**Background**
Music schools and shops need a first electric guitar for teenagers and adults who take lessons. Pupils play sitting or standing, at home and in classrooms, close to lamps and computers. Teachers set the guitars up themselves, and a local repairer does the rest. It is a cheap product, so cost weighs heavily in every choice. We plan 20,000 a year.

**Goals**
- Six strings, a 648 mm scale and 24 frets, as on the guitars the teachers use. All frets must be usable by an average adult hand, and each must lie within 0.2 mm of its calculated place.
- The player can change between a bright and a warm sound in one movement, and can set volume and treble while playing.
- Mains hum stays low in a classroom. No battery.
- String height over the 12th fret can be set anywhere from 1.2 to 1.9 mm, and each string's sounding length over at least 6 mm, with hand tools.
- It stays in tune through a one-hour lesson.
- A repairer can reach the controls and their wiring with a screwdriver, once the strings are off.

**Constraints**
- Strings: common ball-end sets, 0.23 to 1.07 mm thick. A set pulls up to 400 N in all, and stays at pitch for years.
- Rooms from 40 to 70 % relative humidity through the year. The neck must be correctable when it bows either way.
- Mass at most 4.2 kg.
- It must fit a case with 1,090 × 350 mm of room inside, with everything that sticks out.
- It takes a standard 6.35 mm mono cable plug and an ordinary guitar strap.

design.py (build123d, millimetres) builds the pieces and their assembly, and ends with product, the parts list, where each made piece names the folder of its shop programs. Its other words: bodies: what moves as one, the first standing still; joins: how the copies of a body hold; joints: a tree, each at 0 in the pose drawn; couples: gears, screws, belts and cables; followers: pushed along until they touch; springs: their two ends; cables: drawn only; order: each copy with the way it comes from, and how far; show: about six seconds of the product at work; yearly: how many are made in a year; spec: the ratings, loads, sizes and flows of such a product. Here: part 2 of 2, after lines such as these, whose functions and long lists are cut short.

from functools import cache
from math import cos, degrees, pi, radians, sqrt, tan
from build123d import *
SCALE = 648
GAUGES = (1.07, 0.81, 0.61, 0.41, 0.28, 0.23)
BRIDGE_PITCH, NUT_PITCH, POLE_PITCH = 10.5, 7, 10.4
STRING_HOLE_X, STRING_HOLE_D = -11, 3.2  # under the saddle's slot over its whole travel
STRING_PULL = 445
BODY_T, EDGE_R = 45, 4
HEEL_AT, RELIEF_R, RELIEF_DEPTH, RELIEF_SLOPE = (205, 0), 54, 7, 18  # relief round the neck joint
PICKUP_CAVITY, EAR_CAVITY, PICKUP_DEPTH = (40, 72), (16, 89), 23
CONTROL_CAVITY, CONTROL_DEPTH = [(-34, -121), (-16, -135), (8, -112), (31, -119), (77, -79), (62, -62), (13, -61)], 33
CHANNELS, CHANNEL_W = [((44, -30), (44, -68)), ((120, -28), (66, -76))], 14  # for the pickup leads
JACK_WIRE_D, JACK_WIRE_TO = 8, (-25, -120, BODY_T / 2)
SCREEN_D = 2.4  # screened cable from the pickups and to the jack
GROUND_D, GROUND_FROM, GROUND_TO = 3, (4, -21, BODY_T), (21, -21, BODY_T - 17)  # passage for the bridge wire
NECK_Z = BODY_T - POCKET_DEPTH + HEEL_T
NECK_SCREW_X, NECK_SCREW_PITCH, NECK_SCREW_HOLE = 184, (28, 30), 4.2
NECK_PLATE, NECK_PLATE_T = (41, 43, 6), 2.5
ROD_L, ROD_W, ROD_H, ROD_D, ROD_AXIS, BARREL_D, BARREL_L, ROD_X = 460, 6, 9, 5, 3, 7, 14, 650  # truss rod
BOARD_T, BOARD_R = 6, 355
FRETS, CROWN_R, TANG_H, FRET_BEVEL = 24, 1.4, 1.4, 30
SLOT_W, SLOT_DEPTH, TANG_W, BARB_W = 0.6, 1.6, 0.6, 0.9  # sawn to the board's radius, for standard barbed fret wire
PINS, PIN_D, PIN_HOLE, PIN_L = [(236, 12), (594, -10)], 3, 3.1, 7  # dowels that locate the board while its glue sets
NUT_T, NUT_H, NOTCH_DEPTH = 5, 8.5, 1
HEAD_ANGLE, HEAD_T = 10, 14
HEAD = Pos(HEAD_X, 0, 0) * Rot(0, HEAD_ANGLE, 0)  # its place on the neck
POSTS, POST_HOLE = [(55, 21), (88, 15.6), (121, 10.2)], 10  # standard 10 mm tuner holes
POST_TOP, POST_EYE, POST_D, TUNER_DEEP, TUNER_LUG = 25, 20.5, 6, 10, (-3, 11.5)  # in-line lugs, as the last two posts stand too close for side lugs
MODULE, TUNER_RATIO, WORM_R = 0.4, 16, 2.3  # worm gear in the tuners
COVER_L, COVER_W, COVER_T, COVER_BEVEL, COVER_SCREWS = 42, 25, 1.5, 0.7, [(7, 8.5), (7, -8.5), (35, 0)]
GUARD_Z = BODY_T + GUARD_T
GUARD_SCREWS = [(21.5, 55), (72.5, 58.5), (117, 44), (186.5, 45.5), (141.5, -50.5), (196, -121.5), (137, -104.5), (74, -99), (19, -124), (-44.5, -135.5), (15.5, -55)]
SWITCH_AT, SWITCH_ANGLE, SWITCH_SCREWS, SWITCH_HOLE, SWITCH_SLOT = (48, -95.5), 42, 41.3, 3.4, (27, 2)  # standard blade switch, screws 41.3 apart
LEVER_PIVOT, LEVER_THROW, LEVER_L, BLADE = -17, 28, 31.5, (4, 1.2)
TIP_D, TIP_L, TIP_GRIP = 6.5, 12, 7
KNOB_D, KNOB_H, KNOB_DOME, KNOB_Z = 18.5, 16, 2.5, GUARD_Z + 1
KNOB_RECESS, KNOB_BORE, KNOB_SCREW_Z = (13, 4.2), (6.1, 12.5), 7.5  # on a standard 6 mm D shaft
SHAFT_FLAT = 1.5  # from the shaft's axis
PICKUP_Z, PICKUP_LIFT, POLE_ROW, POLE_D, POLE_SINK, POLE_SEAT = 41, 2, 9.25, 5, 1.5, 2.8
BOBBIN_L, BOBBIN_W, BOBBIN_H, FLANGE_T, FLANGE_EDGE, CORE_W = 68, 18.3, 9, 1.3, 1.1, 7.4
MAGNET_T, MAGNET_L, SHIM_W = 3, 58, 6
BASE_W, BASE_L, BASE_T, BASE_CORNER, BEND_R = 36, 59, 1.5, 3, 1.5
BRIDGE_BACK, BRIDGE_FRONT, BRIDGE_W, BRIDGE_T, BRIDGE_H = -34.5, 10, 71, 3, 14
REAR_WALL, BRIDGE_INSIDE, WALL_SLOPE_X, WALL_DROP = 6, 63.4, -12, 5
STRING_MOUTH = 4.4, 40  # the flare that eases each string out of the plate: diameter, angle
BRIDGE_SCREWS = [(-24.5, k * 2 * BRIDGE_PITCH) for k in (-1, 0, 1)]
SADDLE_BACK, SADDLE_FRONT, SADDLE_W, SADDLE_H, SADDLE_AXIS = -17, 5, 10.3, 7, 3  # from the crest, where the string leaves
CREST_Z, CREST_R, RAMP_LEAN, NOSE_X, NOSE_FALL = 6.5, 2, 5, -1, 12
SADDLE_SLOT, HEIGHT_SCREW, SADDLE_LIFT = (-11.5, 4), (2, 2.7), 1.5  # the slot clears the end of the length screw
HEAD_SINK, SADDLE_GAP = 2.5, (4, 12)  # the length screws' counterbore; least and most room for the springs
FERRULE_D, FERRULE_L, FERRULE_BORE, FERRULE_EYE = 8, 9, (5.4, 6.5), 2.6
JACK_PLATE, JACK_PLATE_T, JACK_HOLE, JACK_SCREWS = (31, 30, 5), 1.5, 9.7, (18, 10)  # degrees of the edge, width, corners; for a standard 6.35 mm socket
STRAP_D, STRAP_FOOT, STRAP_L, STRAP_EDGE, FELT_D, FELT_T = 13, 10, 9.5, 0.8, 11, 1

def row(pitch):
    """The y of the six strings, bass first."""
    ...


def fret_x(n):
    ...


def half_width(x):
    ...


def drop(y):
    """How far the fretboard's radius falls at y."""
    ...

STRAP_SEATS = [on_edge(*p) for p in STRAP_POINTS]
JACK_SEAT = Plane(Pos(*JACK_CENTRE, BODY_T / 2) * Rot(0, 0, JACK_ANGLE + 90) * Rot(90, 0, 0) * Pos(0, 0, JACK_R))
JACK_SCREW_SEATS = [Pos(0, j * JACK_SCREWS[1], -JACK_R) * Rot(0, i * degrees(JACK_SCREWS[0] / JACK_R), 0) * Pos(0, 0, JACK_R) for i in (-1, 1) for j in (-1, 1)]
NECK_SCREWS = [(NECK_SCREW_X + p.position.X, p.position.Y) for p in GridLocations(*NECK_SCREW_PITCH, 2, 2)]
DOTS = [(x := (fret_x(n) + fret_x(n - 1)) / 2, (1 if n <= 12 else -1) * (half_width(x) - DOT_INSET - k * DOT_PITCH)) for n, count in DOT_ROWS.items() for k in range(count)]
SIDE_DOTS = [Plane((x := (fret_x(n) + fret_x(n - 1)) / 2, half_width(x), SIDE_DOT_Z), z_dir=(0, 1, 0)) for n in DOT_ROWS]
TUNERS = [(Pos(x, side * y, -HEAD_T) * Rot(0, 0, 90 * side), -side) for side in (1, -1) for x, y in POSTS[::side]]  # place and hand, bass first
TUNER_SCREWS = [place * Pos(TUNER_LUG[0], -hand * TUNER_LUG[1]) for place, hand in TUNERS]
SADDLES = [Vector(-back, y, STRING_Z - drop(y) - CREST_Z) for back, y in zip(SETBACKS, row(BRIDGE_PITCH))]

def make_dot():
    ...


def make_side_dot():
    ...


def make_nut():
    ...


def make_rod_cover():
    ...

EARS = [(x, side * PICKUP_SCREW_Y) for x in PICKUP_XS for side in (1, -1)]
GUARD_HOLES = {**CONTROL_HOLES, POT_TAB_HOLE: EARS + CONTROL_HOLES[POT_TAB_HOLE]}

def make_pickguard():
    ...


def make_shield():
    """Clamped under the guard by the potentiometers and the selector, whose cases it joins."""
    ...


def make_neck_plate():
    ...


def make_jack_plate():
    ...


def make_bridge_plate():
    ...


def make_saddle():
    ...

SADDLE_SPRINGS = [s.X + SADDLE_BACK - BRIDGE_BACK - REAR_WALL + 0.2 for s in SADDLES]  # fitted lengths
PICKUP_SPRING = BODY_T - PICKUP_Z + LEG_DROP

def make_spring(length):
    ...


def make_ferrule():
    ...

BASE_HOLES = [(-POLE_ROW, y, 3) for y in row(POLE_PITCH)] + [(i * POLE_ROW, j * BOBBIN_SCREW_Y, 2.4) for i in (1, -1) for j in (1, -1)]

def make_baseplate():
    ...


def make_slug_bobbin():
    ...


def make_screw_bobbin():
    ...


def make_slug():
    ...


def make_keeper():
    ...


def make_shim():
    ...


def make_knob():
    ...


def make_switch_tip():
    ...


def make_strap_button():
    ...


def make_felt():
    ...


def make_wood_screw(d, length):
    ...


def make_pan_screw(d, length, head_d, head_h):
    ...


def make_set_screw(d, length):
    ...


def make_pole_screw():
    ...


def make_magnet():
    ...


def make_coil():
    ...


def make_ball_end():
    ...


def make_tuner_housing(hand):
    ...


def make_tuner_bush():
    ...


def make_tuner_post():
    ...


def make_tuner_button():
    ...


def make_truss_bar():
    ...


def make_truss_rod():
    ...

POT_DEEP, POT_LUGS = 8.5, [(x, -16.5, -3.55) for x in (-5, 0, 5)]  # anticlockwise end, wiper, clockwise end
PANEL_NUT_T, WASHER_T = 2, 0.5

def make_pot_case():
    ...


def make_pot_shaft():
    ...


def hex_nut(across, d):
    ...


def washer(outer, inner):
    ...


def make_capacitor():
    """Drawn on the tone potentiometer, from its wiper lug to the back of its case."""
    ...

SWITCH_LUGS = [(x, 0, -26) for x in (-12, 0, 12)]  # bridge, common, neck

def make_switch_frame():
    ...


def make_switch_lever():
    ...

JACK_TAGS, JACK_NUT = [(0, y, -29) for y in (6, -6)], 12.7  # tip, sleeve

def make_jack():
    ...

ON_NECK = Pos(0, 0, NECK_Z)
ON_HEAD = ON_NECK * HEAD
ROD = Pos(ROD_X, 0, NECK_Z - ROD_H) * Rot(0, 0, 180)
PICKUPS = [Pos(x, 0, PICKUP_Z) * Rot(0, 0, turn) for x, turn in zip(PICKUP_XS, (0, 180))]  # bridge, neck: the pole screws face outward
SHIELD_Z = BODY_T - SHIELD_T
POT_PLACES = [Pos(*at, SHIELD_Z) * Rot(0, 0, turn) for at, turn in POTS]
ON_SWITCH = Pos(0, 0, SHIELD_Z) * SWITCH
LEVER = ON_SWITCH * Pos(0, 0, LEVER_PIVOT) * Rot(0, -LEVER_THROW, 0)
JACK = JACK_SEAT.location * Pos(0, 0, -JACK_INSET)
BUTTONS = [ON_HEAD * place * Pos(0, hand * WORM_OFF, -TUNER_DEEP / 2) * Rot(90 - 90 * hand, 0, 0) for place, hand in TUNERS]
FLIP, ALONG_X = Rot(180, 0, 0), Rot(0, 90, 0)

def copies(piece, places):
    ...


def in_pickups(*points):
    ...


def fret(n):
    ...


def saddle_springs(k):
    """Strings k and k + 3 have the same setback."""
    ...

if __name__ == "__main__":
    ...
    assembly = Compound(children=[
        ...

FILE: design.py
        fret(24),  # Fret 24-1
        *copies(make_dot(), [Pos(x, y, NECK_Z + BOARD_T - drop(y)) for x, y in DOTS]),  # Dot
        *copies(make_side_dot(), [ON_NECK * seat.location for seat in SIDE_DOTS]),  # Side dot

        Pos(SCALE, 0, NECK_Z) * make_nut(),  # String nut-1
        ROD * make_truss_bar(),  # Truss bar-1
        ROD * Pos(0, 0, ROD_AXIS) * make_truss_rod(),  # Truss rod-1
        ON_HEAD * make_rod_cover(),  # Rod cover-1
        *copies(make_wood_screw(2, 8), [ON_HEAD * Pos(*p, COVER_T) for p in COVER_SCREWS]),  # Cover screw
        *copies(make_tuner_housing(-1), [ON_HEAD * place for place, _ in TUNERS[:3]]),  # Bass tuner housing
        *copies(make_tuner_housing(1), [ON_HEAD * place for place, _ in TUNERS[3:]]),  # Treble tuner housing
        *copies(make_tuner_post(), [ON_HEAD * place for place, _ in TUNERS]),  # Tuner post
        *copies(make_tuner_button(), BUTTONS),  # Tuner button
        *copies(make_tuner_bush(), [ON_HEAD * place for place, _ in TUNERS]),  # Tuner bush
        *copies(make_pan_screw(2.2, 9.5, 4.2, 1.8), [ON_HEAD * p * FLIP * Pos(0, 0, 2.5) for p in TUNER_SCREWS]),  # Tuner screw
        Pos(NECK_SCREW_X, 0, RELIEF_DEPTH) * FLIP * make_neck_plate(),  # Neck plate-1
        *copies(make_wood_screw(4, 40), [Pos(*p, RELIEF_DEPTH - NECK_PLATE_T) * FLIP for p in NECK_SCREWS]),  # Neck screw
        Pos(0, 0, BODY_T) * make_bridge_plate(),  # Bridge plate-1
        *copies(make_wood_screw(3.5, 25), [Pos(*p, BODY_T + BRIDGE_T) for p in BRIDGE_SCREWS]),  # Bridge screw
        *copies(make_saddle(), [Pos(s) for s in SADDLES]),  # Saddle
        *copies(make_set_screw(2.5, 8), [Pos(s.X + HEIGHT_SCREW[0], s.Y + side * HEIGHT_SCREW[1], BODY_T + BRIDGE_T + 8) for s in SADDLES for side in (1, -1)]),  # Height screw
        *copies(make_pan_screw(3, 20, 5.6, 2.4), [Pos(BRIDGE_BACK + HEAD_SINK, s.Y, s.Z + SADDLE_AXIS) * Rot(0, -90, 0) for s in SADDLES]),  # Length screw
        *saddle_springs(0),  # Saddle spring E G
        *saddle_springs(1),  # Saddle spring A B
        *saddle_springs(2),  # Saddle spring D E
        *copies(make_ferrule(), [Pos(STRING_HOLE_X, y) for y in row(BRIDGE_PITCH)]),  # Ferrule
        *copies(make_ball_end(), [Pos(STRING_HOLE_X, y, FERRULE_BORE[1] - 2) for y in row(BRIDGE_PITCH)]),  # Ball end
        Pos(0, 0, BODY_T) * make_pickguard(),  # Pickguard-1
        *copies(make_wood_screw(3, 12), [Pos(*p, GUARD_Z) for p in GUARD_SCREWS]),  # Guard screw
        *copies(make_baseplate(), PICKUPS),  # Baseplate
        *copies(make_magnet(), PICKUPS),  # Magnet
        *copies(make_keeper(), in_pickups((-POLE_ROW, 0))),  # Keeper
        *copies(make_shim(), in_pickups((POLE_ROW + (POLE_D + SHIM_W) / 2, 0))),  # Shim
        *copies(make_screw_bobbin(), in_pickups((-POLE_ROW, 0, MAGNET_T))),  # Screw bobbin
        *copies(make_slug_bobbin(), in_pickups((POLE_ROW, 0, MAGNET_T))),  # Slug bobbin
        *copies(make_coil(), in_pickups((-POLE_ROW, 0, MAGNET_T), (POLE_ROW, 0, MAGNET_T))),  # Coil
        *copies(make_slug(), in_pickups(*[(POLE_ROW, y) for y in row(POLE_PITCH)])),  # Slug
        *copies(make_pole_screw(), in_pickups(*[(-POLE_ROW, y, MAGNET_T + BOBBIN_H - POLE_SINK) for y in row(POLE_PITCH)])),  # Pole screw
        *copies(make_pan_screw(2.2, 9.5, 4.2, 1.8), [p * FLIP for p in in_pickups(*[(x, y, -BASE_T) for x, y, _ in BASE_HOLES[6:]])]),  # Bobbin screw
        *copies(make_pan_screw(2.5, 20, 5, 2.1), [Pos(*p, GUARD_Z) for p in EARS]),  # Pickup screw
        *copies(make_spring(PICKUP_SPRING), [Pos(*p, BODY_T - PICKUP_SPRING) for p in EARS]),  # Pickup spring
        Pos(0, 0, SHIELD_Z) * make_shield(),  # Shield-1
        *copies(make_pot_case(), POT_PLACES),  # Pot case
        *copies(make_pot_shaft(), POT_PLACES),  # Pot shaft
        *copies(washer(11.6, 7.1), [p * Pos(0, 0, GUARD_Z - SHIELD_Z) for p in POT_PLACES]),  # Pot washer
        *copies(hex_nut(10, 7), [p * Pos(0, 0, GUARD_Z - SHIELD_Z + WASHER_T) for p in POT_PLACES]),  # Pot nut
        *copies(make_knob(), [p * Pos(0, 0, KNOB_Z - SHIELD_Z) for p in POT_PLACES]),  # Knob
        *copies(make_set_screw(3, 6), [p * Pos(SHAFT_FLAT + 6, 0, KNOB_Z - SHIELD_Z + KNOB_SCREW_Z) * ALONG_X for p in POT_PLACES]),  # Knob screw
        POT_PLACES[1] * make_capacitor(),  # Capacitor-1
        ON_SWITCH * make_switch_frame(),  # Switch frame-1
        LEVER * make_switch_lever(),  # Switch lever-1
        LEVER * Pos(0, 0, LEVER_L - TIP_GRIP) * make_switch_tip(),  # Switch tip-1
        *copies(make_pan_screw(3, 6, 5.6, 2.4), [Pos(*p, GUARD_Z) for p in GUARD_HOLES[SWITCH_HOLE]]),  # Switch screw
        JACK_SEAT.location * make_jack_plate(),  # Jack plate-1
        JACK * make_jack(),  # Jack-1
        *copies(hex_nut(JACK_NUT, 9.5), [JACK, JACK_SEAT.location * Pos(0, 0, JACK_PLATE_T + WASHER_T)]),  # Jack nut
        JACK_SEAT.location * Pos(0, 0, JACK_PLATE_T) * washer(JACK_NUT, 9.7),  # Jack washer-1
        *copies(make_wood_screw(2.5, 12), [JACK_SEAT.location * seat * Pos(0, 0, JACK_PLATE_T) for seat in JACK_SCREW_SEATS]),  # Jack screw
        *copies(make_felt(), [seat.location for seat in STRAP_SEATS]),  # Felt
        *copies(make_strap_button(), [seat.offset(FELT_T).location for seat in STRAP_SEATS]),  # Strap button
        *copies(make_wood_screw(3.5, 30), [seat.offset(FELT_T + STRAP_L).location for seat in STRAP_SEATS]),  # Strap screw
    ])


def at(place, *point):
    return list((place * Pos(*point, *[0] * (3 - len(point)))).position)


def way(place, *direction):
    return list(Vector(at(place, *direction)) - place.position)


def names(piece, count, first=1):
    return [f"{piece}-{k}" for k in range(first, first + count)]


def hinge(name, place, axis, **more):
    return {"name": name, "type": "hinge", "on": "frame", "moves": name, "at": at(place), "axis": way(place, *axis), **more}


def screw(name, on, place, axis, pitch, travel, **more):
    """A setting screw in a thread of the body that it sets; it comes out if it is turned on past its travel."""
    return hinge(name, place, axis, type="screw", on=on, pitch=pitch, range=[round(360 * mm / pitch) for mm in travel], **more)

def saddle_joints(k):
    """The saddle hangs on its length screw, which rocks in the rear wall, and stands on its height screws."""
    s, name, first, second = SADDLES[k - 1], f"saddle {k}", f"height screw {2 * k - 1}", f"height screw {2 * k}"
    pivot, travel = Pos(BRIDGE_BACK + (HEAD_SINK + REAR_WALL) / 2, s.Y, s.Z + SADDLE_AXIS), [gap - SADDLE_SPRINGS[k - 1] for gap in SADDLE_GAP]
    feet, turn = [Pos(s) * Pos(HEIGHT_SCREW[0], side * HEIGHT_SCREW[1]) for side in (1, -1)], round(360 * SADDLE_LIFT / 0.45)
    return [
        hinge(name, pivot, (1, 0, 0), type="turn-slide", about=[0, 1, 0], range={"slide": travel, "turn": [-3.3, 3.3]}),
        screw(f"length screw {k}", name, pivot, (1, 0, 0), 0.5, [-mm for mm in travel[::-1]]),
        screw(first, name, feet[0], BELOW, 0.45, (-SADDLE_LIFT, SADDLE_LIFT), after={second: -turn}),
        screw(second, name, feet[1], BELOW, 0.45, (-SADDLE_LIFT, SADDLE_LIFT), after={first: turn})]


def pickup_joints(k):
    """The pickup hangs on two screws: one alone tilts it, both lift it."""
    name, seats, travel = PICKUP_NAMES[k], [Pos(*p, GUARD_Z) for p in EARS[2 * k:2 * k + 2]], [-PICKUP_LIFT, PICKUP_LIFT]
    return [
        hinge(name, seats[0], (0, 0, 1), type="turn-slide", about=[1, 0, 0], range={"slide": travel, "turn": [-1.6, 1.6]}),
        *[screw(f"pickup screw {n}", name, seat, BELOW, 0.45, travel) for n, seat in enumerate(seats, 2 * k + 1)],
        *[screw(f"pole screw {n}", name, PICKUPS[k] * Pos(-POLE_ROW, y), BELOW, 0.45, (-POLE_SINK, 0)) for n, y in enumerate(row(POLE_PITCH), 6 * k + 1)]]


def cable(d, finish, *stops):
    """Through points of the frame, or (body, point)."""
    stops = [s if isinstance(s[0], str) else ("frame", s) for s in stops]
    points = [Vector(*p) for _, p in stops]
    ways = [(points[min(k + 1, len(points) - 1)] - points[max(k - 1, 0)]).normalized() for k in range(len(points))]
    return {"d": d, "finish": finish, "through": [[body, list(p), list(w)] for (body, _), p, w in zip(stops, points, ways)]}


def string(k):
    r, saddle, y = GAUGES[k] / 2, Pos(SADDLES[k]), row(NUT_PITCH)[k]
    notch, post = Pos(SCALE, y, NECK_Z + NUT_H - NOTCH_DEPTH - drop(y) + r * sqrt(2)) * Rot(0, HEAD_ANGLE, 0), ON_HEAD * TUNERS[k][0]
    hole, waist, on_saddle = Pos(STRING_HOLE_X, SADDLES[k].Y), POST_D / 2 - 0.6 + r, f"saddle {k + 1}"
    return cable(
        GAUGES[k], "nickel", at(hole, 0, 0, FERRULE_BORE[1]), at(hole, STRING_HOLE_D / 2 - r, 0, BODY_T + BRIDGE_T / 2), at(hole, STRING_MOUTH[0] / 2 - r, 0, BODY_T + BRIDGE_T + r / 2),
        *[(on_saddle, at(saddle * Pos(0, 0, CREST_Z - CREST_R) * Rot(0, -a, 0), 0, 0, CREST_R + r)) for a in (55, 25, 0)], at(notch), at(notch, NUT_T),
        *[at(post * Rot(0, 0, -TUNERS[k][1] * 90 * n), -waist, 0, POST_EYE - 1.5 + n / 4) for n in range(7)])  # wound up to the eye


def wiring():
    volume, tone = POT_PLACES
    earth, lug, tag = at(volume, 0, 0, -POT_DEEP), [at(ON_SWITCH, *p) for p in SWITCH_LUGS], [at(JACK, *p) for p in JACK_TAGS]
    deep, low = BODY_T - PICKUP_DEPTH + 3, BODY_T - CONTROL_DEPTH + 3
    passage = [(8, -95, 24), JACK_WIRE_TO, at(JACK, 15, 0, -17), at(JACK, 10.3, 0, -14), at(JACK, 10.3, 0, -28)]
    wires = []
    for name, place, channel, end, side in zip(("bridge pickup", "neck pickup"), PICKUPS, CHANNELS, lug[::2], (-1, 1)):
        coil_end = [(name, at(place, x, side * (BOBBIN_L / 2 - 0.75), MAGNET_T + BOBBIN_H / 2)) for x in (-POLE_ROW, POLE_ROW)]
        coil_side = [(name, at(place, x, side * 31, MAGNET_T + 2)) for x in (-2.4, 2.4)]
        plate, lead = (name, at(place, -12, side * 22, -BASE_T)), [(*p, deep) for p in channel]
        wires += [
            cable(0.6, "black rubber", *coil_side),  # the coils in series
            cable(0.8, "black rubber", coil_end[0], (name, at(place, -12, side * 33, -3)), plate),
            cable(0.8, "red rubber", coil_end[1], (name, at(place, 12, side * 34, -4)), *lead, (*end[:2], low), end),  # the core of a screened lead
            cable(SCREEN_D, "black rubber", plate, *lead, earth)]  # its screen
    return wires + [
        cable(1.2, "white rubber", lug[1], (35, -90, 20), at(volume, *POT_LUGS[2])),
        cable(1.2, "white rubber", at(volume, *POT_LUGS[2]), (15, -98, 34), at(tone, *POT_LUGS[0])),
        cable(0.8, "tinned", at(volume, *POT_LUGS[0]), at(volume, -5, -11, -10), earth),
        cable(1.2, "black rubber", at(tone, 0, 3, -POT_DEEP), (0, -95, 28), earth),
        cable(1.2, "black rubber", at(ON_SWITCH, 0, 4.5, -14), earth),  # the selector's frame
        cable(0.8, "white rubber", at(volume, *POT_LUGS[1]), *passage, tag[0]),  # the core of the jack's screened lead
        cable(SCREEN_D, "black rubber", earth, *passage, tag[1]),  # its screen
        cable(1.2, "black rubber", GROUND_FROM, GROUND_TO, *[(*p, deep) for p in CHANNELS[0]], earth)]  # trapped under the bridge


def made(name, material, finish, **more):
    return {name: {"folder": name.lower().replace(" ", "_"), "material": material, "finish": finish, **more}}


def bought(name, what, finish, material=None, grams=None, **more):
    return {name: {"bought": what, "finish": finish, **({"material": material, "grams": grams} if material else {}), **more}}


def thread(male, d, pitch, start, end):
    return {"male": male, "d": d, "pitch": pitch, "from": start, "to": end}


def put(copies, start=(0, 0, 1), travel=40, **more):
    return {"put": [copies] if isinstance(copies, str) else copies, "from": list(start), "travel": travel, **more}


def pickup_copies(k):
    return {piece: names(piece, n, k * n + 1) for piece, n in (("Baseplate", 1), ("Magnet", 1), ("Keeper", 1), ("Shim", 1), ("Screw bobbin", 1), ("Slug bobbin", 1), ("Coil", 2), ("Slug", 6), ("Pole screw", 6), ("Bobbin screw", 4))}


def pickup_group(k):
    c, name = pickup_copies(k), PICKUP_NAMES[k]
    return [
        {"group": f"{name} screw coil", "steps": [{"put": c["Screw bobbin"]}, {"put": c["Coil"][:1], "in_place": "wound"}]},
        {"group": f"{name} slug coil", "steps": [{"put": c["Slug bobbin"]}, {"put": c["Coil"][1:], "in_place": "wound"}, put(c["Slug"], BELOW)]},
        {"group": name, "steps": [
            {"put": c["Baseplate"]}, put(c["Keeper"]), put(c["Magnet"]), put(c["Shim"]), put(f"@{name} screw coil"), put(f"@{name} slug coil"),
            put(c["Bobbin screw"], BELOW), put(c["Pole screw"])]}]


BELOW, FACE, DARK, BLACK = (0, 0, -1), Vector(way(HEAD, 0, 0, 1)), "#857d7a chrome", "blackened steel"
SIX, PICKUP_NAMES, CONTROLS = range(1, 7), ("bridge pickup", "neck pickup"), ("volume", "tone")
HOUSINGS = names("Bass tuner housing", 3) + names("Treble tuner housing", 3)
FRET_COPIES = [f"Fret {n}-1" for n in range(1, FRETS + 1)]
SPRING_COPIES = [f"Saddle spring {pair}-{n}" for n in (1, 2) for pair in ("E G", "A B", "D E")]
TUNER, TRUSS = "mini guitar tuner 16:1, sealed, in-line lug, for a 10 mm hole, set of 3 + 3", "two-way truss rod 460 mm, 6 x 9, hexagon key 4"
POT, SELECTOR = "rotary potentiometer 16 mm, 500k log, D shaft 15, M7", "three-way blade selector switch with detent and barbed lever, screws 41.3 apart"
SOCKET = "audio jack socket 6.35 mm, mono, panel"
COLLAR = [thread(False, 8, 0.75, [0, 0, 6], [0, 0, 0])]

product = {
    "name": "Solid-body electric guitar",
    "yearly": 20000,
    "pieces": {
        **made("Body", "mahogany", "#0a3596 paint"),
        **made("Neck", "maple", "maple"),
        **made("Board pin", "beech", "beech"),
        **made("Fretboard", "rosewood", "rosewood"),
        **made("Dot", "acrylic", "white plastic"),
        **made("Side dot", "acrylic", "white plastic"),
        **made("String nut", "ABS", "black plastic"),
        **made("Rod cover", "PVC", "black plastic"),
        **made("Pickguard", "PVC", "#dde1ee plastic"),
        **made("Shield", "aluminium 1050-H14", "aluminium"),
        **made("Neck plate", "steel DC01", DARK),
        **made("Jack plate", "steel DC01", DARK),
        **made("Bridge plate", "zinc", DARK),
        **made("Saddle", "zinc", DARK),
        # One spring serves all six saddles; its three names are its three fitted lengths
        **made("Saddle spring E G", "spring steel", BLACK),
        **made("Saddle spring A B", "spring steel", BLACK),
        **made("Saddle spring D E", "spring steel", BLACK),
        **made("Pickup spring", "spring steel", "zinc steel"),
        **made("Ferrule", "cold-heading steel C10C", DARK),
        **made("Baseplate", "nickel silver", "nickel"),
        **made("Keeper", "mild steel S235", "zinc steel"),
        **made("Shim", "ABS", "black plastic"),
        **made("Screw bobbin", "ABS", "white plastic"),
        **made("Slug bobbin", "ABS", "white plastic"),
        **made("Slug", "cold-heading steel C10C", "nickel"),
        **made("Knob", "brass C360", "#3c3a38 chrome"),
        **made("Switch tip", "ABS", "white plastic"),
        **made("Strap button", "brass C360", "#3c3a38 chrome"),
        **made("Felt", "felt", "black felt"),
        **bought("Cover screw", "WOOD 2x8", BLACK),
        **bought("Jack screw", "WOOD 2.5x12", BLACK),
        **bought("Guard screw", "WOOD 3x12", BLACK),
        **bought("Bridge screw", "WOOD 3.5x25", DARK),
        **bought("Strap screw", "WOOD 3.5x30", BLACK),
        **bought("Neck screw", "WOOD 4x40", BLACK),
        **bought("Tuner screw", "TAPPING 2.2x9.5", DARK),
        **bought("Bobbin screw", "TAPPING 2.2x9.5", "zinc steel"),
        **bought("Pickup screw", "ISO7045 M2.5x20", BLACK),
        **bought("Switch screw", "ISO7045 M3x6", BLACK),
        **bought("Length screw", "ISO7045 M3x20", BLACK),
        **bought("Height screw", "ISO4026 M2.5x8", BLACK),
        **bought("Knob screw", "ISO4026 M3x6", BLACK),
        **bought("Pole screw", "slotted cheese head screw M2.5 x 16, ISO 1207", "nickel", "steel", 0.7, threads=[thread(True, 2.5, 0.45, [0, 0, 0], [0, 0, -16])]),
        **{k: v for n in range(1, FRETS + 1) for k, v in bought(f"Fret {n}", f"jumbo fret wire 2.8 x 1.4, barbed tang for a {SLOT_W} slot, radiused, cut {2 * half_width(fret_x(n)):.1f} long", "nickel", "nickel silver", 1.9).items()},
        **bought("Magnet", "ferrite bar magnet 58 x 13.5 x 3, polarised across", "dark grey", "ferrite", 11.5),
        **bought("Coil", "enamelled copper wire 0.063 mm, 5000 turns, 4 kilohm, taped and waxed", "black plastic", "copper", 22),
        **bought("Ball end", "ball end of a guitar string, set 0.009 to 0.042", "brass", "brass", 0.2),  # its string's pull seats it in the ferrule
        **bought("Truss bar", TRUSS, "steel", "steel", 70),
        **bought("Truss rod", TRUSS, BLACK, "steel", 70),
        **bought("Bass tuner housing", TUNER, DARK, "zinc alloy", 17, threads=COLLAR),
        **bought("Treble tuner housing", TUNER, DARK, "zinc alloy", 17, threads=COLLAR),
        **bought("Tuner bush", TUNER, DARK, "brass", 4, threads=[thread(True, 8, 0.75, [0, 0, 1.5], [0, 0, HEAD_T])]),
        **bought("Tuner post", TUNER, DARK, "steel", 6),
        **bought("Tuner button", TUNER, "#a09a98 chrome", "zinc alloy", 9),
        **bought("Pot case", POT, "zinc steel", "zinc steel", 6.5, threads=[thread(True, 7, 0.75, [0, 0, 1], [0, 0, 7])]),
        **bought("Pot shaft", POT, "aluminium", "aluminium", 1.6),
        **bought("Pot nut", POT, "nickel", "brass", 0.6, threads=[thread(False, 7, 0.75, [0, 0, 0], [0, 0, PANEL_NUT_T])]),
        **bought("Pot washer", POT, "nickel", "brass", 0.2),
        **bought("Capacitor", "film capacitor 22 nF 100 V, axial leads", "yellow plastic", "polyester", 0.5),
        **bought("Switch frame", SELECTOR, "zinc steel", "steel", 18, threads=[thread(False, 3, 0.5, [x, 0, 0], [x, 0, -1.5]) for x in (-SWITCH_SCREWS / 2, SWITCH_SCREWS / 2)]),
        **bought("Switch lever", SELECTOR, "nickel", "steel", 1.3),
        **bought("Jack", SOCKET, "nickel", "pa6, glass-filled, and brass", 7, threads=[thread(True, 9.5, 0.794, [0, 0, 0], [0, 0, 8])]),
        **bought("Jack nut", "panel nut 3/8-32, 12.7 across flats", DARK, "brass", 1.2, threads=[thread(False, 9.5, 0.794, [0, 0, 0], [0, 0, PANEL_NUT_T])]),
        **bought("Jack washer", "toothed lock washer 9.7 x 12.7 x 0.5", BLACK, "steel", 0.2),
    },
    "bodies": {
        "frame": ["Body-1"],
        "truss rod": ["Truss rod-1"],
        "selector": ["Switch lever-1", "Switch tip-1"],
        **{name: [f"Pot shaft-{k}", f"Knob-{k}", f"Knob screw-{k}"] for k, name in enumerate(CONTROLS, 1)},
        **{f"tuner {k}": [f"Tuner button-{k}"] for k in SIX},
        **{f"post {k}": [f"Tuner post-{k}"] for k in SIX},
        **{f"saddle {k}": [f"Saddle-{k}"] for k in SIX},
        **{f"height screw {k}": [f"Height screw-{k}"] for k in range(1, 13)},
        **{f"length screw {k}": [f"Length screw-{k}"] for k in SIX},
        **{name: [c for piece, group in pickup_copies(k).items() if piece != "Pole screw" for c in group] for k, name in enumerate(PICKUP_NAMES)},
        **{f"pole screw {k}": [f"Pole screw-{k}"] for k in range(1, 13)},
        **{f"pickup screw {k}": [f"Pickup screw-{k}"] for k in range(1, 5)},
    },
    "joins": [
        *[[copy, "Neck-1", "glue"] for copy in ("Fretboard-1", "String nut-1", *names("Board pin", len(PINS)))],
        *[[copy, "Fretboard-1", "glue"] for copy in FRET_COPIES],  # pressed home over a bead of glue; the barbs bite into both walls of the slot
        *[[copy, "Fretboard-1", "glue"] for copy in names("Dot", len(DOTS)) + names("Side dot", len(SIDE_DOTS))],
        *[[f"Ferrule-{k}", "Body-1", "press"] for k in SIX],
        *[[slug, f"Slug bobbin-{k + 1}", "press"] for k in (0, 1) for slug in pickup_copies(k)["Slug"]],  # knurled
        *[join for k in (1, 2) for join in (
            [f"Coil-{2 * k - 1}", f"Screw bobbin-{k}", "linked"], [f"Coil-{2 * k}", f"Slug bobbin-{k}", "linked"],
            [f"Magnet-{k}", f"Keeper-{k}", "magnet"], [f"Shim-{k}", f"Baseplate-{k}", "glue"])],
        ["Switch tip-1", "Switch lever-1", "press"], ["Capacitor-1", "Pot case-2", "solder"],
    ],
    "joints": [
        hinge("truss rod", ROD * Pos(0, 0, ROD_AXIS), (1, 0, 0), range=[-720, 720]),
        hinge("selector", LEVER, (0, 1, 0), range=[0, 2 * LEVER_THROW], holds_by=["Switch lever-1", "Switch frame-1"]),
        *[hinge(name, place, BELOW, range=[0, 300]) for name, place in zip(CONTROLS, POT_PLACES)],
        *[hinge(f"tuner {k}", place, (1, 0, 0), lifted=True) for k, place in zip(SIX, BUTTONS)],
        *[hinge(f"post {k}", ON_HEAD * place, (0, 0, 1)) for k, (place, _) in zip(SIX, TUNERS)],
        *[joint for k in SIX for joint in saddle_joints(k)],
        *[joint for k in (0, 1) for joint in pickup_joints(k)],
    ],
    "couples": [
        *[{"follows": f"post {k}", "drive": f"tuner {k}", "ratio": hand / TUNER_RATIO, "between": [f"Tuner post-{k}", f"Tuner button-{k}"]} for k, (_, hand) in zip(SIX, TUNERS)],
    ],
    "followers": [  # the springs keep the screws' heads on their seats, the strings keep the saddles down
        *[{"joint": f"saddle {k}.slide", "between": [f"Length screw-{k}", "Bridge plate-1"], "toward": 1} for k in SIX],
        *[{"joint": f"saddle {k}.turn", "between": [f"Height screw-{2 * k - 1}", "Bridge plate-1"], "toward": 1} for k in SIX],
        *[{"joint": f"{name}.slide", "between": [f"Pickup screw-{2 * k - 1}", "Pickguard-1"], "toward": -1} for k, name in enumerate(PICKUP_NAMES, 1)],
        *[{"joint": f"{name}.turn", "between": [f"Pickup screw-{2 * k}", "Pickguard-1"], "toward": 1} for k, name in enumerate(PICKUP_NAMES, 1)],
    ],
    "springs": [
        *[{"copy": copy, "from": ["frame", [BRIDGE_BACK + REAR_WALL - 0.15, s.Y, s.Z + SADDLE_AXIS]], "to": [f"saddle {k}", list(s + (SADDLE_BACK + 0.05, 0, SADDLE_AXIS))]} for k, copy, s in zip(SIX, SPRING_COPIES, SADDLES)],
        *[{"copy": f"Pickup spring-{k + 1}", "from": [PICKUP_NAMES[k // 2], [*p, BODY_T - PICKUP_SPRING]], "to": ["frame", [*p, BODY_T]]} for k, p in enumerate(EARS)],
    ],
    "cables": [*map(string, range(6)), *wiring()],
    "order": [
        {"group": "neck", "steps": [
            {"put": ["Neck-1"]}, put(names("Board pin", len(PINS))), put(["Truss bar-1", "Truss rod-1"]), put("Fretboard-1"),
            put(names("Dot", len(DOTS))), put(names("Side dot", len(SIDE_DOTS)), (0, 1, 0)), put(FRET_COPIES), put("String nut-1"),
            *[put([HOUSINGS[k - 1], f"Tuner post-{k}", f"Tuner button-{k}"], -FACE) for k in SIX],
            put(names("Tuner bush", 6), FACE), put(names("Tuner screw", 6), -FACE), put("Rod cover-1", FACE), put(names("Cover screw", 3), FACE)]},
        *pickup_group(0), *pickup_group(1),
        {"group": "guard", "steps": [
            {"put": ["Pickguard-1"]}, put(names("Pickup screw", 4)), put(names("Pickup spring", 4), BELOW), *[put(f"@{name}", BELOW) for name in PICKUP_NAMES],
            put("Shield-1", BELOW), *[put([f"Pot case-{k}", f"Pot shaft-{k}"], BELOW) for k in (1, 2)], put(names("Pot washer", 2)), put(names("Pot nut", 2)), put("Capacitor-1", BELOW),
            put(["Switch frame-1", "Switch lever-1"], way(LEVER, *BELOW)), put(names("Switch screw", 2)), put("Switch tip-1", way(LEVER, 0, 0, 1)),
            put(names("Knob", 2)), *[put(f"Knob screw-{k}", way(place, 1, 0, 0), 12) for k, place in enumerate(POT_PLACES, 1)]]},
        {"group": "jack", "steps": [{"put": ["Jack-1"]}, *[put(copy, JACK_SEAT.z_dir) for copy in ("Jack nut-1", "Jack plate-1", "Jack washer-1", "Jack nut-2")]]},
        {"put": ["Body-1"]}, put(names("Ferrule", 6), BELOW), put("Bridge plate-1"), put(names("Bridge screw", 3)),
        *map(put, names("Saddle", 6)), put(names("Height screw", 12)), put(SPRING_COPIES), put(names("Length screw", 6), (-1, 0, 0)),
        put("@jack", JACK_SEAT.z_dir), *[put(f"Jack screw-{k}", way(JACK_SEAT.location * seat, 0, 0, 1)) for k, seat in enumerate(JACK_SCREW_SEATS, 1)],
        *[put(f"{piece}-{k}", seat.z_dir) for k, seat in enumerate(STRAP_SEATS, 1) for piece in ("Felt", "Strap button", "Strap screw")],
        put("@neck"), put("Neck plate-1", BELOW), put(names("Neck screw", 4), BELOW, 50),
        put("@guard"), put(names("Guard screw", len(GUARD_SCREWS))), put(names("Ball end", 6), BELOW),
    ],
    "spec": {
        "size": [980, 316, None], "grams": 3500,
        "work": [{"drive": "tuner 1", "by": "finger", "out": "post 1", "travel": 360 / TUNER_RATIO, "newtons": round(STRING_PULL / 6 * POST_D / 2)}],
        "loads": [
            {"on": "Neck-1", "newtons": STRING_PULL, "way": way(HEAD, -1, 0, 0), "at": at(ON_HEAD, POSTS[1][0], 0, POST_EYE - HEAD_T)},
            {"on": "Ferrule-1", "newtons": round(STRING_PULL / 6), "way": [0, 0, 1]}],
    },
    "show": [
        {"move": {f"tuner {k}": 360 for k in SIX}, "seconds": 2.5},
        {"move": {"selector": 2 * LEVER_THROW}, "seconds": 1.5},
        {"move": {"volume": 300, "tone": 200}, "seconds": 2},
    ],
}
